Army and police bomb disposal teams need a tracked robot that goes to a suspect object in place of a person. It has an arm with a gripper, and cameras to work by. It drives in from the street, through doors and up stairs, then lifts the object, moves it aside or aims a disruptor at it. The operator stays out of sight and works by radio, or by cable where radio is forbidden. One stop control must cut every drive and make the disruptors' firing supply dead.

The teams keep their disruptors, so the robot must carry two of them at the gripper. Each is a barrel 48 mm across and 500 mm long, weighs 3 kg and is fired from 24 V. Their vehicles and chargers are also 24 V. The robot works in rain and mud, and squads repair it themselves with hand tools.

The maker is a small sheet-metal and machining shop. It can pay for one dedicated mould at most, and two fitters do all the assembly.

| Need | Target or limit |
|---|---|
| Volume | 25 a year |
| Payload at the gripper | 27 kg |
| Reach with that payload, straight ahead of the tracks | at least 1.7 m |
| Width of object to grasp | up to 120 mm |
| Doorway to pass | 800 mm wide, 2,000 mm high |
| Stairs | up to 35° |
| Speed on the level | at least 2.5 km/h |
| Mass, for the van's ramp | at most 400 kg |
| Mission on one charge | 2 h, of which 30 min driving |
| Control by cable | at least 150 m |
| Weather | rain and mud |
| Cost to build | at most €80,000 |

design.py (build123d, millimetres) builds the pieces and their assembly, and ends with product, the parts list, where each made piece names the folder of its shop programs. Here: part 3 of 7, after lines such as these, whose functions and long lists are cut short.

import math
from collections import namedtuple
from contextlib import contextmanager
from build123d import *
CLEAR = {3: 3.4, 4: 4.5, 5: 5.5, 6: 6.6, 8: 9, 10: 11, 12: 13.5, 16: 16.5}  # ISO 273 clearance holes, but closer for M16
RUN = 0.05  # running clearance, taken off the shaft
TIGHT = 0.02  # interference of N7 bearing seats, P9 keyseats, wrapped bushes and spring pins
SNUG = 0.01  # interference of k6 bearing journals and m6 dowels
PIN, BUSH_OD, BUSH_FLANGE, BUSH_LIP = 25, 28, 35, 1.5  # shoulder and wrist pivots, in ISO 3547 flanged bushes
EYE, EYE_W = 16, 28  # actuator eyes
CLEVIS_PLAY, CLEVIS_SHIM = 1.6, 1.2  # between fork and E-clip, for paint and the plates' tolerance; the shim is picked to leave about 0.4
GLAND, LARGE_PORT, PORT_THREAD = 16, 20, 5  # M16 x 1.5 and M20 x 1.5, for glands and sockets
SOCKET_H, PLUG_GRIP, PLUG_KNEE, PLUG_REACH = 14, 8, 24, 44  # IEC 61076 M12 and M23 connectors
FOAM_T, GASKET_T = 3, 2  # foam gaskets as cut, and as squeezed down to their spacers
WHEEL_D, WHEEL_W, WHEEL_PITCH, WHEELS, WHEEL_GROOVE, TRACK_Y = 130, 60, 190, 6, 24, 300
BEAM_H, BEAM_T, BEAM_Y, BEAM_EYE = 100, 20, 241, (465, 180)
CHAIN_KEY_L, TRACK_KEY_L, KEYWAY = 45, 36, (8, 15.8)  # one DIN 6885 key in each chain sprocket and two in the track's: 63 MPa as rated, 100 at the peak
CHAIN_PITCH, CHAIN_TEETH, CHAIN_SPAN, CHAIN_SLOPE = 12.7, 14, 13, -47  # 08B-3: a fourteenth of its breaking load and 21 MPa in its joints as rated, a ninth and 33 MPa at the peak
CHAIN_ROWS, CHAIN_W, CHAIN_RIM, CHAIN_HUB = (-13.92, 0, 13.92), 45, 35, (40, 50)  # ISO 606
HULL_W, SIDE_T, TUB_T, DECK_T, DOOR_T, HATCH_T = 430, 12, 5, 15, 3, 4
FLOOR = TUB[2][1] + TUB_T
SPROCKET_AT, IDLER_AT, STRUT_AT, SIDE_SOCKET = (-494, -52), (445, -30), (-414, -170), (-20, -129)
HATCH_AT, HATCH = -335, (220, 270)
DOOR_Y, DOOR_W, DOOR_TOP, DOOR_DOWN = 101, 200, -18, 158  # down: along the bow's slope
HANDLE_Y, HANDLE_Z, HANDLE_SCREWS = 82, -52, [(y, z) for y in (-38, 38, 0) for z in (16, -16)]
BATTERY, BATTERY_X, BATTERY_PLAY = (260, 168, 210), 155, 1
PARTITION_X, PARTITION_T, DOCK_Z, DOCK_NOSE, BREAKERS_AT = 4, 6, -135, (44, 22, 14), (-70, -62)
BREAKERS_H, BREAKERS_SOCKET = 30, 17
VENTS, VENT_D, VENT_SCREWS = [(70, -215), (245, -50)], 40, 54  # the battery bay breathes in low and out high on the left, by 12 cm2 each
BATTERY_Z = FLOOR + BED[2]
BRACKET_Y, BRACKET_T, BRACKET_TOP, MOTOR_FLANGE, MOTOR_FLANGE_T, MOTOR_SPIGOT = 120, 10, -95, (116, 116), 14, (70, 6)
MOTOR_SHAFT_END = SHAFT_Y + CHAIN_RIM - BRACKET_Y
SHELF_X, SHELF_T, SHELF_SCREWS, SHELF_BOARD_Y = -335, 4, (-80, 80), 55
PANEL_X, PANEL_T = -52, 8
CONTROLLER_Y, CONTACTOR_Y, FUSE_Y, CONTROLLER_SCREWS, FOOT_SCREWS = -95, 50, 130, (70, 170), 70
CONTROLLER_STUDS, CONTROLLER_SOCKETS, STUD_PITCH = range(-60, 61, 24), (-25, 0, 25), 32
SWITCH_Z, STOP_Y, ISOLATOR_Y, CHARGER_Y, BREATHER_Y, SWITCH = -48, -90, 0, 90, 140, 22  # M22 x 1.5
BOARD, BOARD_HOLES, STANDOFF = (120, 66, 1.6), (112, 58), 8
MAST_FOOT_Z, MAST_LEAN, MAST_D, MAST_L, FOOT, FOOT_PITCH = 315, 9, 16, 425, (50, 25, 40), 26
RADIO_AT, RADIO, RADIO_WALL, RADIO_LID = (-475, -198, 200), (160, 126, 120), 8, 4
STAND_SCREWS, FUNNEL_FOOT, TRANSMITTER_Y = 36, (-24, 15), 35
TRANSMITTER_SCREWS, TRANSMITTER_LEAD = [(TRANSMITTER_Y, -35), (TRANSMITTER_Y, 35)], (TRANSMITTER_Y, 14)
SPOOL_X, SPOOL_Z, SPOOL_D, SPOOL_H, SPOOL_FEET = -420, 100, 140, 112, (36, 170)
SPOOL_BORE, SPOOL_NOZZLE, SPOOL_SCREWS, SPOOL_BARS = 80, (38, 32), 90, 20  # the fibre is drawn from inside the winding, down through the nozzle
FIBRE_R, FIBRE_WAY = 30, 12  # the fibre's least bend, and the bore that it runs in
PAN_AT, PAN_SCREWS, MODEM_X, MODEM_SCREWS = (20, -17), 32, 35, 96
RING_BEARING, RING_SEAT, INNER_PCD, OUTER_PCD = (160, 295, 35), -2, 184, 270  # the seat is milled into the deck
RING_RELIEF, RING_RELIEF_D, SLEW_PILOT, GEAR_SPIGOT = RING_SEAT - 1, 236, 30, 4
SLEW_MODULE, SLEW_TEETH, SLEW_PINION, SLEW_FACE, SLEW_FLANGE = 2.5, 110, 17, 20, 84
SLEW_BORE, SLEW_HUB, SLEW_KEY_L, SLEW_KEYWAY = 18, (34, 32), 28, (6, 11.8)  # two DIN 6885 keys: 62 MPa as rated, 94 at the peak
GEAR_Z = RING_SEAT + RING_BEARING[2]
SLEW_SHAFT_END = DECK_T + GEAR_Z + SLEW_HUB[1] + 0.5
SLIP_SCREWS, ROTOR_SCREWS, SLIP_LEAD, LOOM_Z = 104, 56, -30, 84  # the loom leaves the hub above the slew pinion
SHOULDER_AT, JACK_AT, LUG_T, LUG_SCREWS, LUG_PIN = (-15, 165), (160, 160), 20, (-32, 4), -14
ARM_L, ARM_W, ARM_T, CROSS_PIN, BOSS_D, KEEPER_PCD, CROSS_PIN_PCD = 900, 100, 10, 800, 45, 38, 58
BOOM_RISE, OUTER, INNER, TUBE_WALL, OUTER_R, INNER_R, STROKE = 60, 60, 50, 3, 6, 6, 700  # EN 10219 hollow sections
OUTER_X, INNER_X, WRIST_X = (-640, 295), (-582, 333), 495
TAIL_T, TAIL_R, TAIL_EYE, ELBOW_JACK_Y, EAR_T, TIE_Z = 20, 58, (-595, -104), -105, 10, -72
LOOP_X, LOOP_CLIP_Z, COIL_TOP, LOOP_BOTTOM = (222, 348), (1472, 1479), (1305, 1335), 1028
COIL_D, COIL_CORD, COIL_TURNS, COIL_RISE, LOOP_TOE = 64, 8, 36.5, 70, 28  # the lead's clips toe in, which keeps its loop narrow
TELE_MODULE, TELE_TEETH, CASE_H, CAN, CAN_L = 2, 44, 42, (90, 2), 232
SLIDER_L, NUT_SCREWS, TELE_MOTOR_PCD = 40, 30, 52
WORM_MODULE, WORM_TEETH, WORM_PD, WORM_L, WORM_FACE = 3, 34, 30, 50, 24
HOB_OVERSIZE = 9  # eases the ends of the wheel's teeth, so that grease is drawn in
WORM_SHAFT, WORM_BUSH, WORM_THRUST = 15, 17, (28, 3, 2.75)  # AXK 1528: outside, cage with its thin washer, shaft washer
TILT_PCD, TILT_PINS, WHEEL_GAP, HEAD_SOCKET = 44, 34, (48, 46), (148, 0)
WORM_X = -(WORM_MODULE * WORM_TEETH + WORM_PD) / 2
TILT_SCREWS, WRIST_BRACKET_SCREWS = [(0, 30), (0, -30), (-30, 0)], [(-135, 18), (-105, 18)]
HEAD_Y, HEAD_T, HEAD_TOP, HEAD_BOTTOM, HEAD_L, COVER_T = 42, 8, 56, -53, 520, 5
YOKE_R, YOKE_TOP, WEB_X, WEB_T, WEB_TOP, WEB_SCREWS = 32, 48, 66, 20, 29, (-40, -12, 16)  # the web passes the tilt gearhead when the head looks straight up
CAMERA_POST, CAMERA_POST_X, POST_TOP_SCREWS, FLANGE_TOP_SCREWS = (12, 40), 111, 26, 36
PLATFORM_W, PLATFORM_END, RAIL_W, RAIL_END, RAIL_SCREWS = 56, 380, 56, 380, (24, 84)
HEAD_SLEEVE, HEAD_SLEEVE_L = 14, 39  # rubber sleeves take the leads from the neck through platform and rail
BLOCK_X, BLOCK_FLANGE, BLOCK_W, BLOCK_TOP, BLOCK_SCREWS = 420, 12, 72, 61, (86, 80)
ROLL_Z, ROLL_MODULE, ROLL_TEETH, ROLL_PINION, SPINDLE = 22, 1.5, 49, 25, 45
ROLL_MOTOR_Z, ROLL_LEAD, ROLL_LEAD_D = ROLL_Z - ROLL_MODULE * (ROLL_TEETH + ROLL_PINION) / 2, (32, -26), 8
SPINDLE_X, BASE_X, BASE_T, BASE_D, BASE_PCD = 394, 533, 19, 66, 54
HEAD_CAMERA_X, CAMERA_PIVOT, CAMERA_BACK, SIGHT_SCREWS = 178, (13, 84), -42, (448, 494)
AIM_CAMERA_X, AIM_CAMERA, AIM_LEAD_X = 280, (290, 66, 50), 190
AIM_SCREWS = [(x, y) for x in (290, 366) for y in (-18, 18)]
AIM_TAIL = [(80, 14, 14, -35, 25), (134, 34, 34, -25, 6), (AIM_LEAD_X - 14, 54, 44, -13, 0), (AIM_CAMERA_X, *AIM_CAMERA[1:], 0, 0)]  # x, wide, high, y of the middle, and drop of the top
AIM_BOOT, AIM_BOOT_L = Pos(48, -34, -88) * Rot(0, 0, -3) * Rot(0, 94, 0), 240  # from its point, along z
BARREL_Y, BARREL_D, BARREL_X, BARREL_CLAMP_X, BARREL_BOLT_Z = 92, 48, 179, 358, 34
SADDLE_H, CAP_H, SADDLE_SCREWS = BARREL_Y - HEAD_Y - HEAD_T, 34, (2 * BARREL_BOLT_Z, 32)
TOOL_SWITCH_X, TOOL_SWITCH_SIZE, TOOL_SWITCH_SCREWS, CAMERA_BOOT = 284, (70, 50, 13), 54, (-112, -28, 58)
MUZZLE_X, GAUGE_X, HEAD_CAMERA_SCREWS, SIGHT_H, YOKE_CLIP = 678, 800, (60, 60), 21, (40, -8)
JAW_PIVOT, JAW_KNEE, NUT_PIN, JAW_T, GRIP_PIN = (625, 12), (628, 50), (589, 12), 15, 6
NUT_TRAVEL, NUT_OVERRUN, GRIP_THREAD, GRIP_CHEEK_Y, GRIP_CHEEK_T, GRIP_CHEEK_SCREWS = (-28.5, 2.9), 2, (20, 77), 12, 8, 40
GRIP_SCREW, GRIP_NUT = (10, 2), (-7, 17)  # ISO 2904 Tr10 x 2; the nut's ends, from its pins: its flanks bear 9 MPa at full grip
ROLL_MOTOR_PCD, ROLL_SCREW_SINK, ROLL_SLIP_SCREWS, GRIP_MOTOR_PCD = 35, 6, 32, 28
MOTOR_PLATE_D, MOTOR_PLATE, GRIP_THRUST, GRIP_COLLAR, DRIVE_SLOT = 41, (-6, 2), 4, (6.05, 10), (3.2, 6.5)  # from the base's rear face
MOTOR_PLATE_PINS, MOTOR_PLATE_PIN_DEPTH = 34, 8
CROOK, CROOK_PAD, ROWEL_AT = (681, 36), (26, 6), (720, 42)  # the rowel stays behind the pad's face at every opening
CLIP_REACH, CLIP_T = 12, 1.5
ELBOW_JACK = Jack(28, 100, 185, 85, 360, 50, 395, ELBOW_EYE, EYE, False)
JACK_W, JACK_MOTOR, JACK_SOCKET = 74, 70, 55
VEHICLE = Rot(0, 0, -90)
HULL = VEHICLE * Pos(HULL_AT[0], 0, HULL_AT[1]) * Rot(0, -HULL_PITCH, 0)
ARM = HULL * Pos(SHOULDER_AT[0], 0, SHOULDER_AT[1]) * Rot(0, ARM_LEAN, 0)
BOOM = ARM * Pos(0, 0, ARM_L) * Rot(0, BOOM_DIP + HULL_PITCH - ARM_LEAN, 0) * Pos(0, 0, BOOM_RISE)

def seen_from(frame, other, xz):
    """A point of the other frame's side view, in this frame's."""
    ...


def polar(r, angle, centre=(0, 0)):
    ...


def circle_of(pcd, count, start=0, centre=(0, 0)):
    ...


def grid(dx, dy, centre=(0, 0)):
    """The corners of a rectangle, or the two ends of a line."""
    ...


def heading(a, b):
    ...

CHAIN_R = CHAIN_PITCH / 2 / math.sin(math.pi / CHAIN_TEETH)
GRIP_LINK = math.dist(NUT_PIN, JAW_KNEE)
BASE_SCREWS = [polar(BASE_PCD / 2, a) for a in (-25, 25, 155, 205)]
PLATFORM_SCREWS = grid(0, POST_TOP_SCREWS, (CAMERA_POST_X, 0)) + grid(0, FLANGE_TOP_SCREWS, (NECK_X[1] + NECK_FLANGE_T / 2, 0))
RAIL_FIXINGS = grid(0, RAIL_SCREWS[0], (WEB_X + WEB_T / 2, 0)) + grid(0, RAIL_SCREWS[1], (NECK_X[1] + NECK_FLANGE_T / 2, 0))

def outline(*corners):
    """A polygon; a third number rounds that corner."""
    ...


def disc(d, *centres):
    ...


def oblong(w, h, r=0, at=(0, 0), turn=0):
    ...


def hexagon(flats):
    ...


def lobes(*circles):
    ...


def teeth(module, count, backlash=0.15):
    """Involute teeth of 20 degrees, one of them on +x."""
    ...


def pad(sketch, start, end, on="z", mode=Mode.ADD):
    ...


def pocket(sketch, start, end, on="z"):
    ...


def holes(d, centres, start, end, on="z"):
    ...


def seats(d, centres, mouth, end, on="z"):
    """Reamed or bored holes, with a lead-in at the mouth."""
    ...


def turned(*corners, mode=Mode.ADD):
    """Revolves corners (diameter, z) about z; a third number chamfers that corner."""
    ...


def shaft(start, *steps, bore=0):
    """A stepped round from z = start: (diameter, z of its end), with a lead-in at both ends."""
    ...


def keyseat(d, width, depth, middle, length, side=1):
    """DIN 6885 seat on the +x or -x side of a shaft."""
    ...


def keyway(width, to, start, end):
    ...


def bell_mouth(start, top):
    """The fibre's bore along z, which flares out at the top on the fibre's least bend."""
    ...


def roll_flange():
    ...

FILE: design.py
def make_roll_block():
    length, w = HEAD_L - BLOCK_X, BLOCK_W / 2
    half = [(w, ROLL_Z - 33, 28), (w, BLOCK_TOP - 18, 6), (w - 24, BLOCK_TOP, 6)]
    motor_screws = circle_of(ROLL_MOTOR_PCD, 4, 45, (0, ROLL_MOTOR_Z))
    with BuildPart() as part:
        pad(roll_flange(), 0, BLOCK_FLANGE)
        pad(outline(*half, *[(-y, *rest) for y, *rest in half[::-1]]), BLOCK_FLANGE, length)
        seats(58 - TIGHT, [(0, ROLL_Z)], 0, length)  # 61809
        seats(58 - TIGHT, [(0, ROLL_Z)], length, 0)
        holes(22, [(0, ROLL_MOTOR_Z)], 0, BLOCK_FLANGE)
        holes(CLEAR[4], motor_screws, 0, BLOCK_FLANGE)
        holes(8, motor_screws, 0, ROLL_SCREW_SINK)
        holes(ROLL_LEAD_D, [ROLL_LEAD], 0, BLOCK_FLANGE)
        holes(CLEAR[6], grid(*BLOCK_SCREWS), 0, BLOCK_FLANGE)
        holes(4, [(0, x - BLOCK_X) for x in SIGHT_SCREWS], BLOCK_TOP, ROLL_Z, "y")
    return part.part


def make_roll_spacer():
    with BuildPart() as part:
        shaft(0, (58 - RUN, HEAD_L - BLOCK_X - 14), bore=52)
    return part.part


def make_top_cover():
    """The platform of head camera and tool switch, which stands clear of the neck."""
    start = CAMERA_POST_X - CAMERA_POST[0] / 2
    with BuildPart() as part:
        pad(oblong(PLATFORM_END - start, PLATFORM_W, 6, ((start + PLATFORM_END) / 2, 0)), 0, COVER_T)
        pad(disc(104, (HEAD_CAMERA_X, 0)), 0, COVER_T)
        holes(CLEAR[4], PLATFORM_SCREWS + grid(*HEAD_CAMERA_SCREWS, (HEAD_CAMERA_X, 0)) + grid(TOOL_SWITCH_SCREWS, 0, (TOOL_SWITCH_X, 0)), 0, COVER_T)
        holes(HEAD_SLEEVE + 0.5, [(HEAD_CAMERA_X, 0), (TOOL_SWITCH_X, 0)], 0, COVER_T)
    return part.part


def make_bottom_cover():
    """The aiming camera's rail, which hangs clear of the neck."""
    with BuildPart() as part:
        pad(oblong(RAIL_END - WEB_X, RAIL_W, 6, ((WEB_X + RAIL_END) / 2, 0)), 0, COVER_T)
        pad(oblong(16, RAIL_SCREWS[1] + 14, 5, (RAIL_FIXINGS[-1][0], 0)), 0, COVER_T)
        holes(CLEAR[4], RAIL_FIXINGS, 0, COVER_T)
        holes(CLEAR[5], AIM_SCREWS, 0, COVER_T)
        holes(HEAD_SLEEVE + 0.5, [(AIM_LEAD_X, 0)], 0, COVER_T)
    return part.part


def make_sight_rail():
    with BuildPart() as part:
        pad(outline((398, 3.5), (BLOCK_X + BLOCK_FLANGE + 1, 3.5), (BLOCK_X + BLOCK_FLANGE + 4, 0), (HEAD_L, 0), (502, SIGHT_H, 5), (400, SIGHT_H, 3)), 0, 10)
        holes(CLEAR[4], [(x, 5) for x in SIGHT_SCREWS], 0, SIGHT_H, "y")
    return part.part


def make_roll_spindle():
    with BuildPart() as part:
        shaft(SPINDLE_X, (SPINDLE + SNUG, 397), (42.5, 399), (SPINDLE + SNUG, HEAD_L), (49, HEAD_L + 1), (BASE_D, BASE_X), bore=37)  # DIN 471 groove
        seats(MOTOR_PLATE_D, [(0, 0)], BASE_X, BASE_X + MOTOR_PLATE[0])
        holes(4, BASE_SCREWS, HEAD_L + 1, BASE_X)
        holes(5, [(0, BLOCK_X - 6)], -SPINDLE, SPINDLE, "x")
    return part.part


def make_roll_gear():
    with BuildPart() as part:
        shaft(0, (56, 20), (49, 21))
        pad(teeth(ROLL_MODULE, ROLL_TEETH), 0, 10)
        seats(SPINDLE + 0.12, [(0, 0)], 21, 0)
        holes(5, [(0, 15)], -28, 28, "y")
    return part.part


def make_roll_pinion():
    with BuildPart() as part:
        shaft(-10, (24, 10))
        pad(teeth(ROLL_MODULE, ROLL_PINION), 0, 10)
        seats(12, [(0, 0)], -10, 10)
        holes(4, [(0, -5)], -12, 12, "y")
    return part.part


def make_spindle_plug():  # a soft coupling for the slip ring's rotor
    with BuildPart() as part:
        pad(disc(37.6), 0, 6)
        holes(7.4, [(0, 0)], 0, 6)
    return part.part


def make_gripper_base():
    cheeks = grid(2 * GRIP_CHEEK_Y + GRIP_CHEEK_T, GRIP_CHEEK_SCREWS)
    with BuildPart() as part:
        shaft(0, (BASE_D, BASE_T), bore=GRIP_SCREW[0] + 0.5)
        seats(MOTOR_PLATE_D, [(0, 0)], 0, MOTOR_PLATE[1])
        holes(27, [(0, 0)], 0, GRIP_COLLAR[1] + GRIP_THRUST + RUN)
        holes(3, grid(MOTOR_PLATE_PINS, 0), 0, MOTOR_PLATE_PIN_DEPTH)
        holes(CLEAR[4], BASE_SCREWS + cheeks, 0, BASE_T)
        holes(8, cheeks, 0, BASE_T - 8)
    return part.part


def make_grip_motor_plate():  # centres spindle and base on each other; two pins in the base take the motor's torque
    with BuildPart() as part:
        shaft(MOTOR_PLATE[0], (MOTOR_PLATE_D - RUN, MOTOR_PLATE[1]), bore=13)
        holes(CLEAR[3], grid(0, GRIP_MOTOR_PCD), *MOTOR_PLATE)
        holes(3.1, grid(MOTOR_PLATE_PINS, 0), *MOTOR_PLATE)
        holes(6, grid(0, GRIP_MOTOR_PCD), MOTOR_PLATE[1], MOTOR_PLATE[1] - 3.5)
    return part.part


def make_grip_screw():  # its collar runs between two thrust bearings; the open slot takes the motor's torque and passes back no thrust
    tail = MOTOR_PLATE[0] + 1
    with BuildPart() as part:
        shaft(tail, (12, GRIP_COLLAR[0]), (24, GRIP_COLLAR[1]), (GRIP_SCREW[0], GRIP_THREAD[0] - 4), (7.4, GRIP_THREAD[0]), (GRIP_SCREW[0], GRIP_THREAD[1]))
        holes(8, [(0, 0)], tail, 5.5)
        pocket(oblong(DRIVE_SLOT[0], 14), tail, tail + DRIVE_SLOT[1])
    return part.part


def make_grip_nut():
    (back, nose), y = GRIP_NUT, NUT_PIN[1] + 7
    half = [(back, -y, 2), (-back, -y, 2), (-back, -8, 4.5), (nose, -8, 2)]
    with BuildPart() as part:
        pad(outline(*half, *[(x, -y, r) for x, y, r in half[::-1]]), -JAW_T / 2, JAW_T / 2)
        holes(GRIP_SCREW[0], [(0, 0)], back, nose, "x")
        holes(GRIP_PIN - TIGHT, grid(0, 2 * NUT_PIN[1]), -JAW_T / 2, JAW_T / 2)
    return part.part


def make_gripper_cheek():
    x = BASE_X + BASE_T
    with BuildPart() as part:
        pad(outline((x, -25), (JAW_PIVOT[0] + 11, -25, 10), (JAW_PIVOT[0] + 11, 25, 10), (x, 25)), 0, GRIP_CHEEK_T)
        holes(8 - TIGHT, grid(0, 2 * JAW_PIVOT[1], (JAW_PIVOT[0], 0)), 0, GRIP_CHEEK_T)
        for z in (-NUT_PIN[1], NUT_PIN[1]):
            pocket(lobes(*[(NUT_PIN[0] + u, z, GRIP_PIN / 2 + RUN) for u in (NUT_TRAVEL[0], NUT_TRAVEL[1] + NUT_OVERRUN)]), 0, GRIP_CHEEK_T)
        holes(4, grid(GRIP_CHEEK_SCREWS, 0, (0, GRIP_CHEEK_T / 2)), x, x + 10, "x")
    return part.part


def make_jaw():
    with BuildPart() as part:
        pad(outline((614, 2, 9), (640, 2, 8), (662, 36, 10), (700, 36, 10), (718, 14), (750, 14), (750, 21, 3), (712, 58, 12), (619, 58, 8)), 0, JAW_T)
        holes(8.1, [JAW_PIVOT], 0, JAW_T)
        holes(GRIP_PIN + 0.1, [JAW_KNEE], 0, JAW_T)
        holes(5, [ROWEL_AT], 0, JAW_T)
    return part.part


def make_jaw_pad():
    with BuildPart() as part:
        pad(oblong(30, JAW_T, 1), 0, 3)
    return part.part


def make_crook_pad():  # the shut crooks close to 50 mm, on a 2 inch pipe
    with BuildPart() as part:
        pad(oblong(CROOK_PAD[0], JAW_T, 1), 0, CROOK_PAD[1])
    return part.part


def make_jaw_rowel():
    with BuildPart() as part:
        pad(outline(*[(*polar(10 if k % 2 else 26, 30 * k), 1) for k in range(12)]), 0, 3)
        holes(CLEAR[5], [(0, 0)], 0, 3)
    return part.part


def make_jaw_link():
    with BuildPart() as part:
        pad(lobes((0, 0, 7), (GRIP_LINK, 0, 7)), 0, 4)
        holes(GRIP_PIN + 0.1, [(0, 0)], 0, 4)
        holes(GRIP_PIN - TIGHT, [(GRIP_LINK, 0)], 0, 4)
    return part.part


def make_jaw_spacer():
    with BuildPart() as part:
        shaft(0, (14, GRIP_CHEEK_Y - JAW_T / 2 - 0.1), bore=8.1)
    return part.part


def barrel_clamp(bolt_hole, h):
    pad(outline((-46, 1), (46, 1), (46, h, 4), (-46, h, 4)), -25, 25)
    holes(BARREL_D, [(0, 0)], -25, 25)
    holes(bolt_hole, grid(2 * BARREL_BOLT_Z, 0), 0, h, "y")


def make_barrel_saddle():
    with BuildPart() as part:
        barrel_clamp(8, SADDLE_H)
        holes(CLEAR[6], grid(*SADDLE_SCREWS), 0, SADDLE_H, "y")
        holes(11, grid(*SADDLE_SCREWS), 0, 7, "y")
    return part.part


def make_barrel_cap():
    with BuildPart() as part:
        barrel_clamp(CLEAR[8], CAP_H)
    return part.part


def make_gauge_collar():
    with BuildPart() as part:
        shaft(-36, (57, -27), (54, 22))
        seats(42.1, [(0, 0)], -36, 0)
        pocket(oblong(6.2, 60), 6, 22)
        holes(5, [(0, -18)], 0, 27, "y")
    return part.part


def make_gauge_blade():
    end = GAUGE_X - MUZZLE_X
    with BuildPart() as part:
        pad(outline((6, -20), (end - 6, -20), (end - 6, -12), (end, -12), (end, 12), (end - 6, 12), (end - 6, 20), (6, 20)), 0, 6)
    return part.part


def make_gauge_paddle():
    with BuildPart() as part:
        pad(outline((-10, -44, 4), (10, -44, 4), (22, -30, 4), (22, 30, 4), (10, 44, 4), (-10, 44, 4), (-22, 30, 4), (-22, -30, 4)), 0, 6)
        pocket(oblong(6.2, 24.2), 0, 6)
    return part.part


# ---------------------------------------------------------------- bought parts
def cap_screw(d, length):
    head = {3: 5.5, 4: 7, 5: 8.5, 6: 10, 8: 13, 10: 16, 12: 18}[d]
    with BuildPart() as part:
        turned((0, -length), (d, -length, 0.4), (d, 0), (head, 0), (head, d, d / 10), (0, d))
        pocket(hexagon({3: 2.5, 4: 3, 5: 4, 6: 5, 8: 6, 10: 8, 12: 10}[d]), 0.45 * d, d)
    return part.part


def button_screw(d, length):
    head = {4: 7.6, 5: 9.5, 6: 10.5}[d]
    with BuildPart() as part:
        turned((0, -length), (d, -length, 0.4), (d, 0), (head, 0), (head, 0.1 * d), (0.8 * head, 0.35 * d), (0.8 * d, 0.55 * d), (0, 0.55 * d))
        pocket(hexagon({4: 2.5, 5: 3, 6: 4}[d]), 0.15 * d, d)
    return part.part


FLATS = {5: 8, 6: 10, 8: 13, 10: 16, 16: 24, SWITCH: 27}


def hex_bolt(d, length):
    with BuildPart() as part:
        shaft(-length, (d, 1))
        pad(hexagon(FLATS[d]), 0, {8: 5.3, 10: 6.4}[d])
    return part.part


def make_washer_bolt():
    with BuildPart() as part:
        add(Pos(0, 0, 2) * hex_bolt(8, 55))
        pad(disc(24), 0, 2)
    return part.part


def hex_nut(d, height):
    with BuildPart() as part:
        pad(hexagon(FLATS[d]), 0, height)
        holes(d, [(0, 0)], 0, height)
    return part.part


def make_lock_nut():
    with BuildPart() as part:
        add(hex_nut(5, 4.7))
        turned((5, 4.7), (7.5, 4.7), (6.4, 6.2), (5, 6.2))
    return part.part


def make_clinch_stud():
    with BuildPart() as part:
        turned((0, 0), (5, 0), (5, 15, 0.6), (0, 15))
    return part.part


def make_eye_bolt():
    with BuildPart() as part:
        turned((0, -13), (6, -13, 0.6), (6, 0), (20, 0), (20, 2.7), (4.5, 6), (0, 6))
        with Locations(Pos(0, 0, 18.2) * Rot(90, 0, 0)):
            Torus(14, 4)
    return part.part


def set_screw(d, length):
    with BuildPart() as part:
        shaft(-length, (d, 0))
        pocket(hexagon(d / 2), -2, 0)
    return part.part


def ring(bore, outside, width):
    with BuildPart() as part:
        pad(disc(outside), 0, width)
        holes(bore, [(0, 0)], 0, width)
    return part.part


def pin(d, length):
    with BuildPart() as part:
        shaft(0, (d, length))
    return part.part


def clevis_pin(grip):
    groove = -grip - CLEVIS_PLAY
    with BuildPart() as part:
        shaft(groove - 5, (EYE - RUN, groove - 1.4), (12, groove), (EYE - RUN, 0), (25, 4.5))
    return part.part


def circlip(groove, outside, width):
    with BuildPart() as part:
        add(ring(groove, outside, width))
        pocket(oblong(outside, 8, at=(outside / 2, 0)), 0, width)
    return part.part


def flanged_bush(bore, outside, flange, lip, length):
    with BuildPart() as part:
        turned((bore, lip - length), (outside + TIGHT, lip - length), (outside + TIGHT, 0), (flange, 0), (flange, lip), (bore, lip))
    return part.part


def key(width, height, length):
    with BuildPart() as part:
        pad(lobes((0, (width - length) / 2, width / 2), (0, (length - width) / 2, width / 2)), 0, height, "x")
    return part.part


def make_standoff():
    with BuildPart() as part:
        pad(hexagon(5.5), 0, STANDOFF)
        pad(disc(3), -4, 0)
        holes(3, [(0, 0)], 2, STANDOFF)
    return part.part


def cable_gland(bore):
    with BuildPart() as part:
        turned((0, -PORT_THREAD), (GLAND, -PORT_THREAD), (GLAND, 6), (20, 6), (20, 19), (14, 24), (0, 24))
        pad(hexagon(20), 0, 4)
        holes(bore, [(0, 0)], -PORT_THREAD, 24)
    return part.part


def panel_socket(c):
    with BuildPart() as part:
        shaft(-PORT_THREAD, (c.thread, 0), (c.nose, SOCKET_H))
        pad(hexagon(c.thread + 4), 0, 4)
    return part.part


def coupling_nut(c):
    shaft(-PLUG_GRIP, (c.body, 8))
    holes(2, circle_of(c.body + 1, 12), 2 - PLUG_GRIP, 6)
    holes(c.nose, [(0, 0)], -PLUG_GRIP, 0)


def straight_plug(c):
    with BuildPart() as part:
        coupling_nut(c)
        turned((0, 8), (c.body - 2, 8), (c.body - 2, c.length - 14), (0.55 * c.body, c.length), (0, c.length))
    return part.part


def angled_plug(c):
    with BuildPart() as part:
        coupling_nut(c)
        turned((0, 8), (c.body - 1, 8), (c.body - 1, PLUG_KNEE + c.body / 2, 2), (0, PLUG_KNEE + c.body / 2))
        pad(disc(c.body - 5, (0, PLUG_KNEE)), 0, PLUG_REACH - 10, "x")
        pad(disc(0.55 * c.body, (0, PLUG_KNEE)), 0, PLUG_REACH, "x")
    return part.part

def jack_body(j):
    """A screw actuator: its base eye on the origin, its rod along x, its motor toward z."""
    on, lug = "z" if j.turned else "y", j.base_eye / 2 + 8
    case = lambda less: outline((less - JACK_W / 2, less - 31, 16), (JACK_W / 2 - less, less - 31, 16), (JACK_W / 2 - less, j.offset + 38 - less, 30), (less - JACK_W / 2, j.offset + 38 - less, 30))
    with BuildPart() as part:
        pad(case(0), j.gear_from, j.gear_to, "x")
        pad(oblong(JACK_W + 3, 6, 1, (0, 30)), j.gear_from, j.gear_to, "x")
        pad(disc(JACK_MOTOR, (0, j.offset)), j.gear_to, j.motor_to - 8, "x")
        pad(disc(JACK_MOTOR + 2, (0, j.offset)), j.motor_to - 50, j.motor_to - 25, "x")
        pad(disc(JACK_MOTOR - 14, (0, j.offset)), j.motor_to - 8, j.motor_to, "x")
        pad(disc(j.tube_d), j.gear_to, j.tube_to, "x")
        pad(outline((-lug, -lug, lug - 1), (j.gear_from, -lug), (j.gear_from, lug), (-lug, lug, lug - 1)), -EYE_W / 2, EYE_W / 2, on)
        pocket(case(-2) - case(0.6), j.gear_from + 6, j.gear_from + 7, "x")  # the cover's seam, its screws and the hand crank's plug
        pad(disc(6, *grid(JACK_W - 14, j.offset + 20, (0, j.offset / 2 - 4)), *grid(JACK_W - 14, 0, (0, j.offset / 2 - 4)), (0, j.offset + 31)), j.gear_from - 2, j.gear_from, "x")
        pad(Pos(0, j.offset) * hexagon(17), j.gear_from - 5, j.gear_from, "x")
        for k, at in enumerate(circle_of(36, 8, 0, (0, j.offset))):
            pocket(oblong(14, 5, 2, at, 45 * k), j.motor_to - 2, j.motor_to, "x")
        holes(j.base_eye, [(0, 0)], -EYE_W, EYE_W, on)
        holes(EYE_W + 0.1, [(0, 0)], j.gear_to + 2, j.tube_to, "x")
    return part.part


def make_elbow_actuator():
    with BuildPart() as part:
        add(jack_body(ELBOW_JACK))
        holes(GLAND, [(0, JACK_SOCKET)], ELBOW_JACK.gear_from, ELBOW_JACK.gear_from + 8, "x")
    return part.part


def jack_rod(j):
    with BuildPart() as part:
        pad(disc(EYE_W - 0.02), -j.rod_l, -j.rod_eye / 2 - 1, "x")
        pad(disc(j.rod_eye + 16), -EYE_W / 2, EYE_W / 2, "y")
        holes(j.rod_eye, [(0, 0)], -EYE_W, EYE_W, "y")
    return part.part


def make_traction_motor():
    with BuildPart() as part:
        pad(oblong(MOTOR_FLANGE[0] + 20, MOTOR_FLANGE[1] + 20, 10), -MOTOR_FLANGE_T, 0)
        pad(disc(124), -104, -MOTOR_FLANGE_T)
        pad(disc(MOTOR_SPIGOT[0]), 0, MOTOR_SPIGOT[1])
        pad(disc(110, (0, -58)), 0, 215, "x")
        pad(disc(84, (0, -58)), 215, 255, "x")
        holes(25.1, [(0, 0)], -40, MOTOR_SPIGOT[1])
        holes(10, grid(*MOTOR_FLANGE), -MOTOR_FLANGE_T, 0)
    return part.part


def make_traction_shaft():
    with BuildPart() as part:
        shaft(-40, (25, 7), (32, MOTOR_SHAFT_END - CHAIN_HUB[1]), (25, MOTOR_SHAFT_END - 0.5))
        keyseat(25, 8, 4, MOTOR_SHAFT_END - CHAIN_HUB[1] / 2, CHAIN_KEY_L)
        holes(8, [(0, 0)], MOTOR_SHAFT_END - 22, MOTOR_SHAFT_END)
    return part.part


def chain_sprocket(hub_side):
    ends = -hub_side * CHAIN_RIM / 2, hub_side * (CHAIN_HUB[1] - CHAIN_RIM / 2)
    with BuildPart() as part:
        for z in CHAIN_ROWS:
            pad(disc(2 * CHAIN_R + 5), z - 3.5, z + 3.5)
        holes(8.9, circle_of(2 * CHAIN_R, CHAIN_TEETH, 90), *ends)
        holes(10.5, circle_of(2 * CHAIN_R + 6, CHAIN_TEETH, 90), *ends)
        pad(disc(CHAIN_HUB[0]), *ends)
        holes(25, [(0, 0)], *ends)
        keyway(*KEYWAY, *ends)
    return part.part


def make_drive_chain():
    span = CHAIN_SPAN * CHAIN_PITCH
    turn = [polar(CHAIN_R, 90 + 360 * k / CHAIN_TEETH) for k in range(CHAIN_TEETH // 2)] + [(k * CHAIN_PITCH, -CHAIN_R) for k in range(CHAIN_SPAN)]
    with BuildPart() as part:
        for start, end in zip([-CHAIN_W / 2, *[z + 4 for z in CHAIN_ROWS]], [*[z - 4 for z in CHAIN_ROWS], CHAIN_W / 2]):
            pad(lobes((0, 0, CHAIN_R + 5.5), (span, 0, CHAIN_R + 5.5)), start, end)
        pocket(lobes((0, 0, CHAIN_R - 5.5), (span, 0, CHAIN_R - 5.5)), -CHAIN_W / 2, CHAIN_W / 2)
        pad(disc(8.5, *turn, *[(span - x, -y) for x, y in turn]), 1 - CHAIN_W / 2, CHAIN_W / 2 - 1)
    return part.part


def make_battery():
    x = BATTERY[0] / 2
    with BuildPart() as part:
        pad(oblong(*BATTERY[:2], 6), 0, BATTERY[2])
        chamfer(part.edges().group_by(Axis.Z)[0], 2)
        pocket(oblong(DOCK_NOSE[0] + 0.4, DOCK_NOSE[1] + 0.4, 4, (0, DOCK_Z - BATTERY_Z)), -x, DOCK_NOSE[2] + 1 - x, "x")
        pad(oblong(90, 124, 14, (x, 0)), 135, 155)
        pocket(oblong(32, 100, 6, (x + 16, 0)), 135, 155)
    return part.part


def make_battery_dock():
    tip = PARTITION_X - BATTERY_X + BATTERY[0] / 2 - DOCK_NOSE[2]
    with BuildPart() as part:
        pad(oblong(DOCK_NOSE[1], DOCK_NOSE[0], 4), tip, 0)
        chamfer(part.edges().group_by(Axis.Z)[0], 2)
        add(footed_unit(40, 56, 16))
    return part.part


def make_bay_vent():
    with BuildPart() as part:
        pad(oblong(VENT_D + 10, VENT_SCREWS + 12, 6), 0, 2)
        pad(oblong(VENT_D + 8, VENT_D + 4, 3), 2, 12)
        holes(VENT_D, [(0, 0)], 0, 6)
        holes(CLEAR[4], grid(0, VENT_SCREWS), 0, 2)
        for z in (-16, -7, 2, 11):
            pocket(outline((z + 1, 5), (z + 8.5, 5), (z + 3.5, 12), (z - 4, 12)), -VENT_D / 2 - 2, VENT_D / 2 + 2, "x")
    return part.part


def make_traction_controller():
    with BuildPart() as part:
        pad(oblong(90, 184, 4), 0, 4)
        pad(oblong(90, 156, 4), 4, 34)
        pad(disc(6, *[(0, y) for y in CONTROLLER_STUDS]), 34, 44)
        for y in CONTROLLER_SOCKETS:  # Micro-Fit 2x3
            pocket(oblong(7.3, 10.3, at=(30, y)), 27.5, 34)
        holes(CLEAR[5], grid(*CONTROLLER_SCREWS), 0, 4)
    return part.part


def footed_unit(w, d, h):
    with BuildPart() as part:
        pad(oblong(FOOT_SCREWS + 14, 24, 6), 0, 4)
        pad(oblong(w, d, 8), 0, h)
        pad(disc(6, *grid(0, STUD_PITCH)), h, h + 10)
        holes(CLEAR[5], grid(FOOT_SCREWS, 0), 0, 4)
    return part.part


def make_drive_breakers():
    with BuildPart() as part:
        add(footed_unit(52, 56, BREAKERS_H))
        pocket(oblong(13.4, 24.5, at=(BREAKERS_SOCKET, 0)), BREAKERS_H - 11.5, BREAKERS_H)  # Mega-Fit 2x4
    return part.part


def make_stop_button():
    with BuildPart() as part:
        turned((0, -36), (19, -36), (19, -8), (SWITCH, -8), (SWITCH, 0), (30, 0), (30, 11), (20, 11), (20, 20), (40, 20), (40, 34, 5), (0, 34))
    return part.part


def make_isolator():
    with BuildPart() as part:
        shaft(-24, (19, -8), (SWITCH, 0), (46, 22))
        pad(oblong(50, 10, 4), 22, 40)
    return part.part


def make_charging_socket():
    with BuildPart() as part:
        shaft(-20, (19, -8), (SWITCH, 0), (32, 4), (27, 22))
    return part.part


def make_handle_plate():
    with BuildPart() as part:
        pad(oblong(116, 52, 8), 0, 3)
        pad(oblong(16, 14, 5, (0, 8)), -48, 48, "x")
        holes(8, [(0, 9)], -50, 50, "x")
        holes(CLEAR[5], HANDLE_SCREWS, 0, 3)
    return part.part


def make_handle_bail():
    with BuildPart() as part:
        sweep(Plane.YZ * disc(8, (0, 9)), Pos(0, -39, 9) * oblong(130, 78, 16).wire())
    return part.part


def make_slew_motor():
    with BuildPart() as part:
        pad(oblong(SLEW_FLANGE + 16, SLEW_FLANGE + 16, 8), -8, 0)
        pad(disc(92), -78, -8)
        pad(disc(SLEW_PILOT - RUN), 0, DECK_T + RING_RELIEF)
        pad(disc(62, (0, -44)), 0, 165, "y")
        holes(20.1, [(0, 0)], -30, DECK_T)
        holes(CLEAR[6], grid(SLEW_FLANGE, SLEW_FLANGE), -8, 0)
    return part.part


def make_slew_shaft():
    z = DECK_T + GEAR_Z + 1
    with BuildPart() as part:
        shaft(-30, (20, z), (SLEW_BORE + SNUG, SLEW_SHAFT_END))
        for side in (-1, 1):
            keyseat(SLEW_BORE, 6, 3.5, z + SLEW_HUB[1] / 2, SLEW_KEY_L, side)
        holes(6, [(0, 0)], SLEW_SHAFT_END, SLEW_SHAFT_END - 18)
    return part.part


def make_slewing_outer_ring():
    with BuildPart() as part:
        turned((228, 0), (RING_BEARING[1], 0, 1.5), (RING_BEARING[1], 35, 1.5), (228, 35), (228, 27.4), (247.8, 17.5), (228, 7.6))
        holes(CLEAR[10], circle_of(OUTER_PCD, 12, 15), 0, 35)
        holes(17.5, circle_of(OUTER_PCD, 12, 15), 24.2, 35)
    return part.part


def make_slewing_inner_ring():
    with BuildPart() as part:
        turned((RING_BEARING[0], 0, 1.5), (227, 0), (227, 7.6), (227.5, 7.6), (247.3, 17.5), (227.5, 27.4), (227, 27.4), (227, 35), (RING_BEARING[0], 35, 1.5))
        holes(10, circle_of(INNER_PCD, 12, 15), 0, 35)
    return part.part


def make_turret_slip_stator():
    with BuildPart() as part:
        turned((0, 0), (116, 0), (116, 4), (90, 4), (90, 30), (70.1, 30), (70.1, 10), (0, 10))
        holes(CLEAR[4], grid(0, SLIP_SCREWS), 0, 4)
    return part.part


def make_turret_slip_rotor():
    with BuildPart() as part:
        shaft(10 + RING_RELIEF, (70, GEAR_Z))
        holes(4, grid(ROTOR_SCREWS, 0), GEAR_Z, GEAR_Z - 10)
    return part.part


def make_telescope_motor():
    with BuildPart() as part:
        shaft(-6, (25.8, 0), (66, 50), (70, 160), (50, 178))
        holes(15.1, [(0, 0)], -6, 20)
        holes(5, circle_of(TELE_MOTOR_PCD, 4, 45), 0, 12)
    return part.part


def motor_shaft(d, start, end, pin_d, pin_at):
    with BuildPart() as part:
        shaft(start, (d, end))
        holes(pin_d, [(0, pin_at)], -d, d, "y")
    return part.part


def make_lead_screw():
    end = 55 + STROKE
    with BuildPart() as part:
        shaft(-TAIL_T - 37, (15 + SNUG, -11), (20, end), (27, end + 8))
        holes(5, [(0, -TAIL_T - 8)], -10, 10, "y")
    return part.part


def make_lead_nut():
    z = INNER_X[0] - OUTER_X[0] - SLIDER_L
    with BuildPart() as part:
        shaft(0, (28, 55), bore=20.1)
        pad(oblong(44, 44, 6), z - 8, z)
        holes(20.1, [(0, 0)], 0, z)
        holes(CLEAR[5], grid(NUT_SCREWS, NUT_SCREWS), 0, z)
    return part.part


def two_arcs(a, leaving, b, arriving):
    """A smooth way between two points, with its direction at both."""
    span, both, bent = b - a, leaving + arriving, 2 - 2 * leaving.dot(arriving)
    reach = (math.sqrt(span.dot(both) ** 2 + bent * span.dot(span)) - span.dot(both)) / bent
    first = Edge.make_tangent_arc(a, leaving, (a + b + (leaving - arriving) * reach) / 2)
    return [first, Edge.make_tangent_arc(first @ 1, first % 1, b)]


def make_loop_coil():
    """A retractile cord, coiled round the boom's lead: it takes the knocks, and gathers the loop as the boom draws in. All cores run in the lead"""
    (x0, x1), (z0, z1), halves, up, left = LOOP_X, COIL_TOP, round(2 * COIL_TURNS), Vector(0, 0, 1), Vector(0, 1, 0)
    r, down, turns = (x1 - x0) / 2, z0 - LOOP_BOTTOM, []
    for k in range(halves + 1):
        s = k * (down + math.pi * r + z1 - LOOP_BOTTOM) / halves - down
        x, z = polar(r + (-1) ** k * COIL_D / 2, 180 + min(max(math.degrees(s / r), 0), 180), (x0 + r, LOOP_BOTTOM))
        turns.append(Vector(x, 0, z + max(-s, s - math.pi * r, 0)))
    first, last = [Vector(x + COIL_D / 2, 0, z + COIL_RISE) for x, z in zip(LOOP_X, COIL_TOP)]
    start, end = [Vector(x + COIL_D / 2, 0, z + 12) for x, z in zip(LOOP_X, LOOP_CLIP_Z)]
    way = Wire([Edge.make_line(start, first), *two_arcs(first, -up, turns[0], left),
                *[Edge.make_tangent_arc(a, left * (-1) ** k, b) for k, (a, b) in enumerate(zip(turns, turns[1:]))],
                *two_arcs(turns[-1], -left, last, up), Edge.make_line(last, end)])
    with BuildPart() as part:
        sweep(Pos(start) * disc(COIL_CORD), way)
    return part.part


def make_clamp_lever():
    with BuildPart() as part:
        shaft(-40, (8, 0), (16, 12), (22, 28))
        pad(outline((0, 16), (0, 27), (-100, 42, 3), (-100, 33, 3)), -7, 7, "y")
    return part.part


def make_can_band():
    with BuildPart() as part:
        add(ring(CAN[0], CAN[0] + 2, 12))
        pad(oblong(22, 9, 3, (0, CAN[0] / 2 + 4.6)), 0, 12)
        pad(Pos(CAN[0] / 2 + 5, 6) * hexagon(7), 11, 17, "x")
    return part.part


def make_tilt_gearhead():
    with BuildPart() as part:
        pad(disc(14, *TILT_SCREWS), 0, 52)
        shaft(0, (40, 12), (72, 52), (56, 58))  # output bearing, strain wave gear, cover
        pad(disc(44, (-36, 40)), -34, 5, "x")
        pad(disc(74, (-40, 38)), -46, -38, "x")
        pad(disc(40, (-40, 38)), -38, -30, "x")
        for turn in (-45, 45):
            pad(oblong(58, 4, turn=turn), 0, 12)
        pad(disc(7, *circle_of(62, 4, 45, (-40, 38))), -38, -35, "x")
        holes(CLEAR[5], TILT_SCREWS, 0, 70)
        holes(11, TILT_SCREWS, 52, 70)
        holes(WORM_SHAFT + 0.1, [(0, 0)], 0, 30)
    return part.part


def make_tilt_motor():
    with BuildPart() as part:
        with Locations(Pos(-46, -40, 38) * Rot(0, -90, 0)):
            Cylinder(36, 92, align=(Align.CENTER, Align.CENTER, Align.MIN))
        fillet(part.edges().sort_by(Axis.X)[0], 6)
    return part.part


def make_tilt_worm():
    lead, r, depth = math.pi * WORM_MODULE, WORM_PD / 2, 1.25 * WORM_MODULE
    half = lambda rise: lead / 4 + 0.1 + rise * math.tan(math.radians(20))
    gap = Plane.XZ * outline((r - depth, -half(-depth)), (r + 4, -half(4)), (r + 4, half(4)), (r - depth, half(-depth)))
    groove = Solid.sweep(gap.face(), Edge.make_helix(lead, lead, r), is_frenet=True)
    with BuildPart() as part:
        shaft(-WORM_L / 2, (22, -17), (WORM_PD + 2 * WORM_MODULE, 17), (22, WORM_L / 2), bore=WORM_SHAFT)
        for k in range(-3, 3):
            add(Pos(0, 0, k * lead) * groove, mode=Mode.SUBTRACT)
        holes(4, [(0, 20.5)], -12, 12, "y")
    return part.part


def make_tilt_wheel():
    """A throated wheel: its tooth spaces wrap round the worm at the lead angle."""
    pitch, throat, step = WORM_MODULE * WORM_TEETH / 2, WORM_PD / 2 - WORM_MODULE, 360 / WORM_TEETH
    flank = [(pitch + rise * WORM_MODULE, half * WORM_MODULE) for rise, half in ((-1.25, 0.5), (0, 0.84), (1.7, 2))]
    other = [(x, -y) for x, y in flank]
    section = Face(Wire([Edge.make_three_point_arc(*flank), Edge.make_line(flank[2], other[2]), Edge.make_three_point_arc(*other), Edge.make_line(other[0], flank[0])]))
    hob = Axis((HOB_OVERSIZE - WORM_X, 0, 0), (0, 1, 0))
    space = Rot(-math.degrees(math.atan(WORM_MODULE / WORM_PD)), 0, 0) * Solid.revolve(section.rotate(hob, -55), 110, hob)
    with BuildPart() as part:
        shaft(-22.8, (44, -WORM_FACE / 2), (2 * pitch + 3 * WORM_MODULE, WORM_FACE / 2), (44, 22.8))
        Torus(-WORM_X, throat, mode=Mode.SUBTRACT)
        add([Rot(0, 0, step * (k + 0.5)) * space for k in range(WORM_TEETH)], mode=Mode.SUBTRACT)
        seats(PIN, [(0, 0)], 22.8, -22.8)
        holes(6, grid(0, TILT_PINS), -22, 22, "y")
    return part.part


def make_roll_motor():
    with BuildPart() as part:
        shaft(-130, (36, -112), (42, 0), (21.8, 3))
        holes(12.1, [(0, 0)], -15, 3)
        holes(4, circle_of(ROLL_MOTOR_PCD, 4, 45), 0, -8)
    return part.part


def make_grip_motor():
    with BuildPart() as part:
        shaft(-100, (36, 0))
        holes(8.1, [(0, 0)], -12, 0)
        holes(3, grid(0, GRIP_MOTOR_PCD), 0, -8)
    return part.part


def make_roll_slip_stator():
    with BuildPart() as part:
        shaft(-30, (22, -3), (40, 0))
        holes(8.1, [(0, 0)], -20, 0)
        holes(CLEAR[3], grid(ROLL_SLIP_SCREWS, 0), -3, 0)
    return part.part


def make_tool_barrel():
    """The outer shape of a bought mission tool."""
    with BuildPart() as part:
        shaft(BARREL_X, (30, 208), (40, 304), (52, 314), (49, 317), (52, 332), (BARREL_D, 553), (54, 580), (42, 630), (47, 638), (42, MUZZLE_X))
    return part.part


def make_tool_switch():
    length, width, h = TOOL_SWITCH_SIZE
    with BuildPart() as part:
        pad(oblong(length, width, 5), 0, h)
        pad(disc(8, *grid(14, width - 14)), h, h + 4)  # the terminals' buttons, and the key's lock
        pad(disc(18, (22, 0)), h, h + 3)
        pocket(oblong(2, 9, at=(22, 0)), h + 1, h + 3)
        holes(4, grid(TOOL_SWITCH_SCREWS, 0), 0, 9)
    return part.part


def camera_body(length, w, h, at):
    """A camera case along x, with a hood and a lens at x = length."""
    pad(oblong(w, h, 6, at), 0, length, "x")
    pocket(oblong(w - 14, h - 14, 8, at), length - 8, length, "x")
    pad(disc(min(w, h) - 24, at), length - 8, length - 3, "x")
    holes(4, grid(w - 8, h - 8, at), length - 2, length, "x")


def make_aiming_camera():
    """Its case draws in behind, and runs on through the coupling into a pointed boot."""
    (length, w, h), top = AIM_CAMERA, HEAD_BOTTOM - COVER_T
    z, back = top - h / 2, Pos(-AIM_CAMERA_X, 0, 0)
    with BuildPart() as boot:
        turned((0, 0), (6, 0), (16, 8), (23, 22), (25, 54), (33, 78), (35, 112), (40, 114), (40, 138), (35, 140), (35, 176), (29, 206), (26, 226), (12, AIM_BOOT_L), (0, AIM_BOOT_L))
    with BuildPart() as part:
        camera_body(length, w, h, (0, z))
        loft([Plane.YZ.offset(x - AIM_CAMERA_X) * oblong(wide, high, 6, (y, top - drop - high / 2)) for x, wide, high, y, drop in AIM_TAIL], ruled=True)
        add(back * AIM_BOOT * boot.part)
        pad(oblong(66, 24, 2, (186, z)), -w / 2 - 0.8, -w / 2, "y")  # the data plate with its rivets, and the front cover's seam
        pad(disc(3, *grid(58, 16, (186, z))), -w / 2 - 1.6, -w / 2, "y")
        pocket(oblong(w + 4, h + 4, at=(0, z)) - oblong(w - 1.2, h - 1.2, 5.4, (0, z)), length - 11, length - 10, "x")
        holes(5, [(x - AIM_CAMERA_X, y) for x, y in AIM_SCREWS], top, top - 10)
    return part.part


def make_driving_camera():
    with BuildPart() as part:
        camera_body(90, 76, 78, (0, 61))
        pad(disc(46, (45, 0)), 0, 22)
        holes(6, circle_of(30, 2, -45, (45, 0)), 0, 14)
    return part.part


def make_rear_camera():
    with BuildPart() as part:
        camera_body(85, 48, 76, (24, 0))
        holes(6, grid(0, 40, (30, 0)), 0, 12, "y")
    return part.part


def make_head_camera_base():
    with BuildPart() as part:
        shaft(0, (122, 14))
        holes(30.1, [(0, 0)], 4, 14)
        holes(4, grid(*HEAD_CAMERA_SCREWS), 0, 10)
    return part.part


def make_head_camera_tower():
    with BuildPart() as part:
        pad(outline((-56, 15), (50, 15), (50, 112, 6), (10, 130, 6), (-44, 130, 8)), -52, -6, "y")
        shaft(4, (30, 15), (80, 17))
        pocket(oblong(30, 46, 8, (-29, 72)), 46, 50, "x")
        for d, end in ((24, -72), (19, -96), (12, CAMERA_BOOT[0])):
            pad(disc(d, CAMERA_BOOT[1:]), -48, end, "x")
        pad(disc(5, *grid(34, 72, (-29, 68))), 50, 51, "x")
        pad(disc(5, (42, 26), (42, 104), (20, 26), (18, 118)), -53, -52, "y")
        holes(20.1, [CAMERA_PIVOT], -26, -6, "y")
    return part.part


def make_head_lamp():
    with BuildPart() as part:
        pad(oblong(30, 46, 8, (-29, 72)), 46, 51, "x")
    return part.part


def make_head_camera_gaiter():
    with BuildPart() as part:
        pad(outline((-54, 20, 10), (8, 20, 10), (12, 112, 20), (-46, 108, 20)), -66, -52, "y")
        fillet(part.edges().group_by(Axis.Y)[0], 8)
    return part.part


def make_head_camera():
    with BuildPart() as part:
        camera_body(130, 72, 72, (32, 0))
        pad(oblong(92, 60, 4, (48, 32)), 36, 42)  # the top cover and its screws
        pad(disc(5, *grid(80, 48, (48, 32))), 42, 43)
        pad(disc(20, (CAMERA_PIVOT[0] - CAMERA_BACK, 0)), -26, -4, "y")
    return part.part


def make_overview_base():
    with BuildPart() as part:
        shaft(0, (56, 14), (64, 42))
        holes(30.1, [(0, 0)], 22, 42)
        holes(4, grid(PAN_SCREWS, PAN_SCREWS), 0, 10)
    return part.part


def make_overview_body():
    with BuildPart() as part:
        pad(outline((-40, 43, 8), (40, 43, 8), (44, 106, 16), (-44, 106, 16)), -46, 46, "y")
        shaft(22, (30, 44))
        holes(16.1, [(0, 76)], -46, 46, "y")
    return part.part


def make_overview_cradle():
    with BuildPart() as part:
        pad(outline((-20, 56, 12), (20, 56, 12), (58, 130), (-58, 130)), -52, 52, "y")
        pocket(oblong(140, 94), 50, 126)
        pad(disc(16, (0, 76)), -48, 48, "y")
    return part.part


def make_overview_camera():
    with BuildPart() as part:
        camera_body(150, 62, 60, (-22, 30))
        camera_body(110, 48, 56, (36, 28))
        pad(disc(64, (42, 36)), -66, -50, "y")
        pad(oblong(60, 20, at=(50, 10)), 0, 40)
    return part.part


def make_radio_modem():
    with BuildPart() as part:
        pad(oblong(60, 108, 4), 0, 3)
        pad(oblong(60, 84, 4), 3, 28)
        holes(CLEAR[4], grid(0, MODEM_SCREWS), 0, 3)
    return part.part


def make_video_transmitter():
    with BuildPart() as part:
        pad(oblong(54, 164, 4, (TRANSMITTER_Y, -22)), 0, 22)
        for z, h in ((52, 12), (0, 44), (-76, 40)):
            pocket(oblong(30, h, 3, (TRANSMITTER_Y, z)), 20, 22)
        pad(disc(20, (TRANSMITTER_Y, -76)), 20, 34)  # the capped set-up socket
        holes(CLEAR[5], TRANSMITTER_SCREWS, 0, 22)
    return part.part


def make_video_aerial():
    with BuildPart() as part:
        turned((0, -12), (10, -12), (10, 0), (84, 0), (84, 92, 3), (0, 92))
    return part.part


def make_whip_aerial():
    with BuildPart() as part:
        shaft(-12, (10, 0), (18, 30), (9, 60), (6, 322), (10, 334))
    return part.part


def make_spool_bobbin():
    """A base and a cap, joined by two bars outside the winding."""
    d, top, (nozzle, reach) = SPOOL_D + 10, 8 + SPOOL_H, SPOOL_NOZZLE
    rim = disc(d) - disc(SPOOL_D)
    with BuildPart() as part:
        shaft(-reach, (nozzle, 0), (d + 2, 8))
        pad(rim & oblong(d + 2, 22, turn=SPOOL_BARS), 8, top)
        pad(rim & oblong(50, d + 2, turn=SPOOL_BARS), 8, 40)
        fillet([e for e in part.edges().filter_by(GeomType.LINE) if abs(e.center().Z - 40) < 0.1], 22)
        turned((0, top), (d + 2, top), (d + 2, top + 12), (60, top + 22), (0, top + 22))
        bell_mouth(-reach, 8)
        seats(MAST_D + 0.4, [(0, 0)], -reach, 8 - FIBRE_R)
        holes(6, grid(0, SPOOL_SCREWS), 0, 8)
    return part.part


def cable_clip(d):
    """Its screw stands on the origin, and the cable runs along x."""
    centre = (CLIP_REACH, d / 2 + CLIP_T)
    with BuildPart() as part:
        pad(outline((-5, -5, 4), (5, -5, 4), (5, CLIP_REACH), (-5, CLIP_REACH)), 0, 2 * CLIP_T)
        pad(disc(d + 2 * CLIP_T, centre), -5, 5, "x")
        holes(d, [centre], -5, 5, "x")
        holes(CLEAR[4], [(0, 0)], 0, 2 * CLIP_T)
    return part.part


def port_plug(d):
    with BuildPart() as part:
        pad(disc(d), -PORT_THREAD, 0)
        pad(hexagon(d + 4), 0, 4)
    return part.part


def make_stud():
    with BuildPart() as part:
        shaft(-36, (12, 0))
    return part.part


# ---------------------------------------------------------------- placing
# Screws, set screws and plain nuts go in with medium threadlocker, which also seals their holes; terminal nuts stay dry
# Deck, handles, socket flanges, drive housings, gear case, radio lids, roll case, the spool's stand and what is bolted over a cable hole are bedded in non-setting sealant
FLIP = Rot(180, 0, 0)
SIDES = {1: "left", -1: "right"}
PLACES, BODIES, JOINS, STEPS, SOCKETS, PLUGS = {}, {"hull": []}, [], [[]], {}, {}


def point(frame, x=0, y=0, z=0):
    return [round(v, 3) for v in (frame * Pos(x, y, z)).position]


def toward(frame, x=0, y=0, z=0):
    return [round(v, 6) for v in ((frame * Pos(x, y, z)).position - frame.position).normalized()]


def across(frame, xz, y, way=0, turn=0):
    """A place whose z points sideways: outward, or to that side."""
    return frame * Pos(xz[0], y, xz[1]) * Rot(0, -turn, 0) * Rot(-math.copysign(90, way or y), 0, 0)


def flank(frame, side, inner, thickness, xz=(0, 0), turn=0):
    """The place of a plate that is drawn in side view."""
    return across(frame, xz, inner + thickness if side > 0 else -inner, -1, turn)


def along(frame, x, y=0, z=0, turn=0):
    """A place whose z points forward."""
    return frame * Pos(x, y, z) * Plane.YZ.location * Rot(0, 0, turn)


def above(place, centres, z=0):
    return [place * Pos(x, y, z) for x, y in centres]


def below(place, centres, z=0):
    return [p * FLIP for p in above(place, centres, z)]


def add_copy(piece, body, place):
    PLACES.setdefault(piece, []).append(place)
    name = f"{piece}-{len(PLACES[piece])}"
    BODIES.setdefault(body, []).append(name)
    return name


def step(names, way, **how):
    STEPS[-1].append({"put": names, **({"from": way, "travel": 60} if STEPS[-1] and "in_place" not in how and "path" not in how else {}), **how})


def put(piece, body, *places, way=None, join=(), **how):
    """Fits copies of a piece. Each comes along its own z, unless a way is given."""
    ways = {}
    for place in places:
        ways.setdefault(tuple(way or toward(place, z=1)), []).append(add_copy(piece, body, place))
    for direction, names in ways.items():
        step(names, list(direction), **how)
        JOINS.extend([name, other, join[0]] for name in names for other in join[1:])
    return names[-1]


def unit(way, *parts, **how):
    """Fits the parts (piece, body, place) of one bought unit."""
    names = [add_copy(*part) for part in parts]
    step(names, way, **how)
    return names


def moves(*legs):
    """A way in of several straight moves (length, direction), from the place outward."""
    return [[length * v for v in way] for length, way in legs]


def screws(size, body, places, kind="Screw", **how):
    return put(f"{kind} {size}", body, *places, **(how or {"travel": int(size.split("x")[1]) + 1}))


def end_screw(d, length, body, place):
    """A large washer and a screw on the end of a shaft."""
    put(f"Large washer M{d}", body, place, travel=5)
    screws(f"M{d}x{length}", body, [place * Pos(0, 0, {6: 1.6, 8: 2}[d])])


def bearing(size, inner_body, outer_body, place, housing, held="press", **how):
    rings = unit(toward(place, z=1), (f"Bearing {size} inner", inner_body, place), (f"Bearing {size} outer", outer_body, place), **how)
    JOINS.append([rings[1], housing, held])
    return rings[0]


def thrust_bearing(size, fixed_body, turning_body, seat, cage, way):
    """A needle cage on its seat, and the washer that turns with the shaft."""
    unit(way, (f"Thrust bearing {size} cage", fixed_body, seat), (f"Thrust bearing {size} washer", turning_body, seat * Pos(0, 0, cage + RUN)))


@contextmanager
def built_aside(name, way, **how):
    STEPS.append([])
    yield
    steps = STEPS.pop()
    first = not STEPS[-1]
    STEPS[-1].append({"group": name, "steps": steps})
    STEPS[-1].append({"put": ["@" + name], **({} if first or "path" in how else {"from": way, "travel": 120}), **how})


def jack_places(frame, base, eye, y, roll=0):
    """The places of an actuator's body and rod between two pins."""
    line = frame * Pos(base[0], y, base[1]) * Rot(0, -heading(base, eye), 0)
    return line * Rot(roll, 0, 0), line * Pos(math.dist(base, eye), 0, 0)


UP, AHEAD, LEFT, RIGHT = toward(HULL, z=1), toward(HULL, 1), toward(HULL, y=1), toward(HULL, y=-1)
TRACK_JACKS = {s: jack_places(VEHICLE, seen_from(VEHICLE, HULL, STRUT_AT), BEAM_EYE, s * TRACK_Y) for s in SIDES}
SHOULDER_JACKS = jack_places(HULL, JACK_AT, seen_from(HULL, ARM, (0, CROSS_PIN)), 0, 90)
ELBOW_JACKS = jack_places(BOOM, seen_from(BOOM, ARM, (0, CROSS_PIN)), TAIL_EYE, ELBOW_JACK_Y, 180)
PANEL = HULL * Pos(PANEL_X, 0, FLOOR + PANEL_T)
DOCKS = [along(HULL, PARTITION_X, y, DOCK_Z, 90) * FLIP for y in (-DOOR_Y, DOOR_Y)]
BREAKERS = along(HULL, PARTITION_X, *BREAKERS_AT) * FLIP
STUDS = {("Battery dock", n, s): dock * Pos(0, s * STUD_PITCH / 2, 16) for n, dock in enumerate(DOCKS, 1) for s in SIDES}
STUDS |= {("Drive breakers", 1, s): BREAKERS * Pos(0, s * STUD_PITCH / 2, BREAKERS_H) for s in SIDES}
SHARED_STUDS, RING_TERMINAL = [("Traction controller", 1, k) for k in (0, 5)], 1.5  # these take a second ring, for the drive breakers
STUDS |= {("Traction controller", 1, k): PANEL * Pos(0, CONTROLLER_Y + y, 34) for k, y in enumerate(CONTROLLER_STUDS)}
STUDS |= {(piece, 1, s): PANEL * Pos(0, y + s * STUD_PITCH / 2, z) for piece, y, z in (("Contactor", CONTACTOR_Y, 58), ("Main fuse", FUSE_Y, 26)) for s in SIDES}
SHELF = HULL * Pos(SHELF_X, 0, BRACKET_TOP + SHELF_T)
HATCH_TOP = HULL * Pos(HATCH_AT, 0, GASKET_T + HATCH_T)
RADIO_CASE = HULL * Pos(*RADIO_AT)
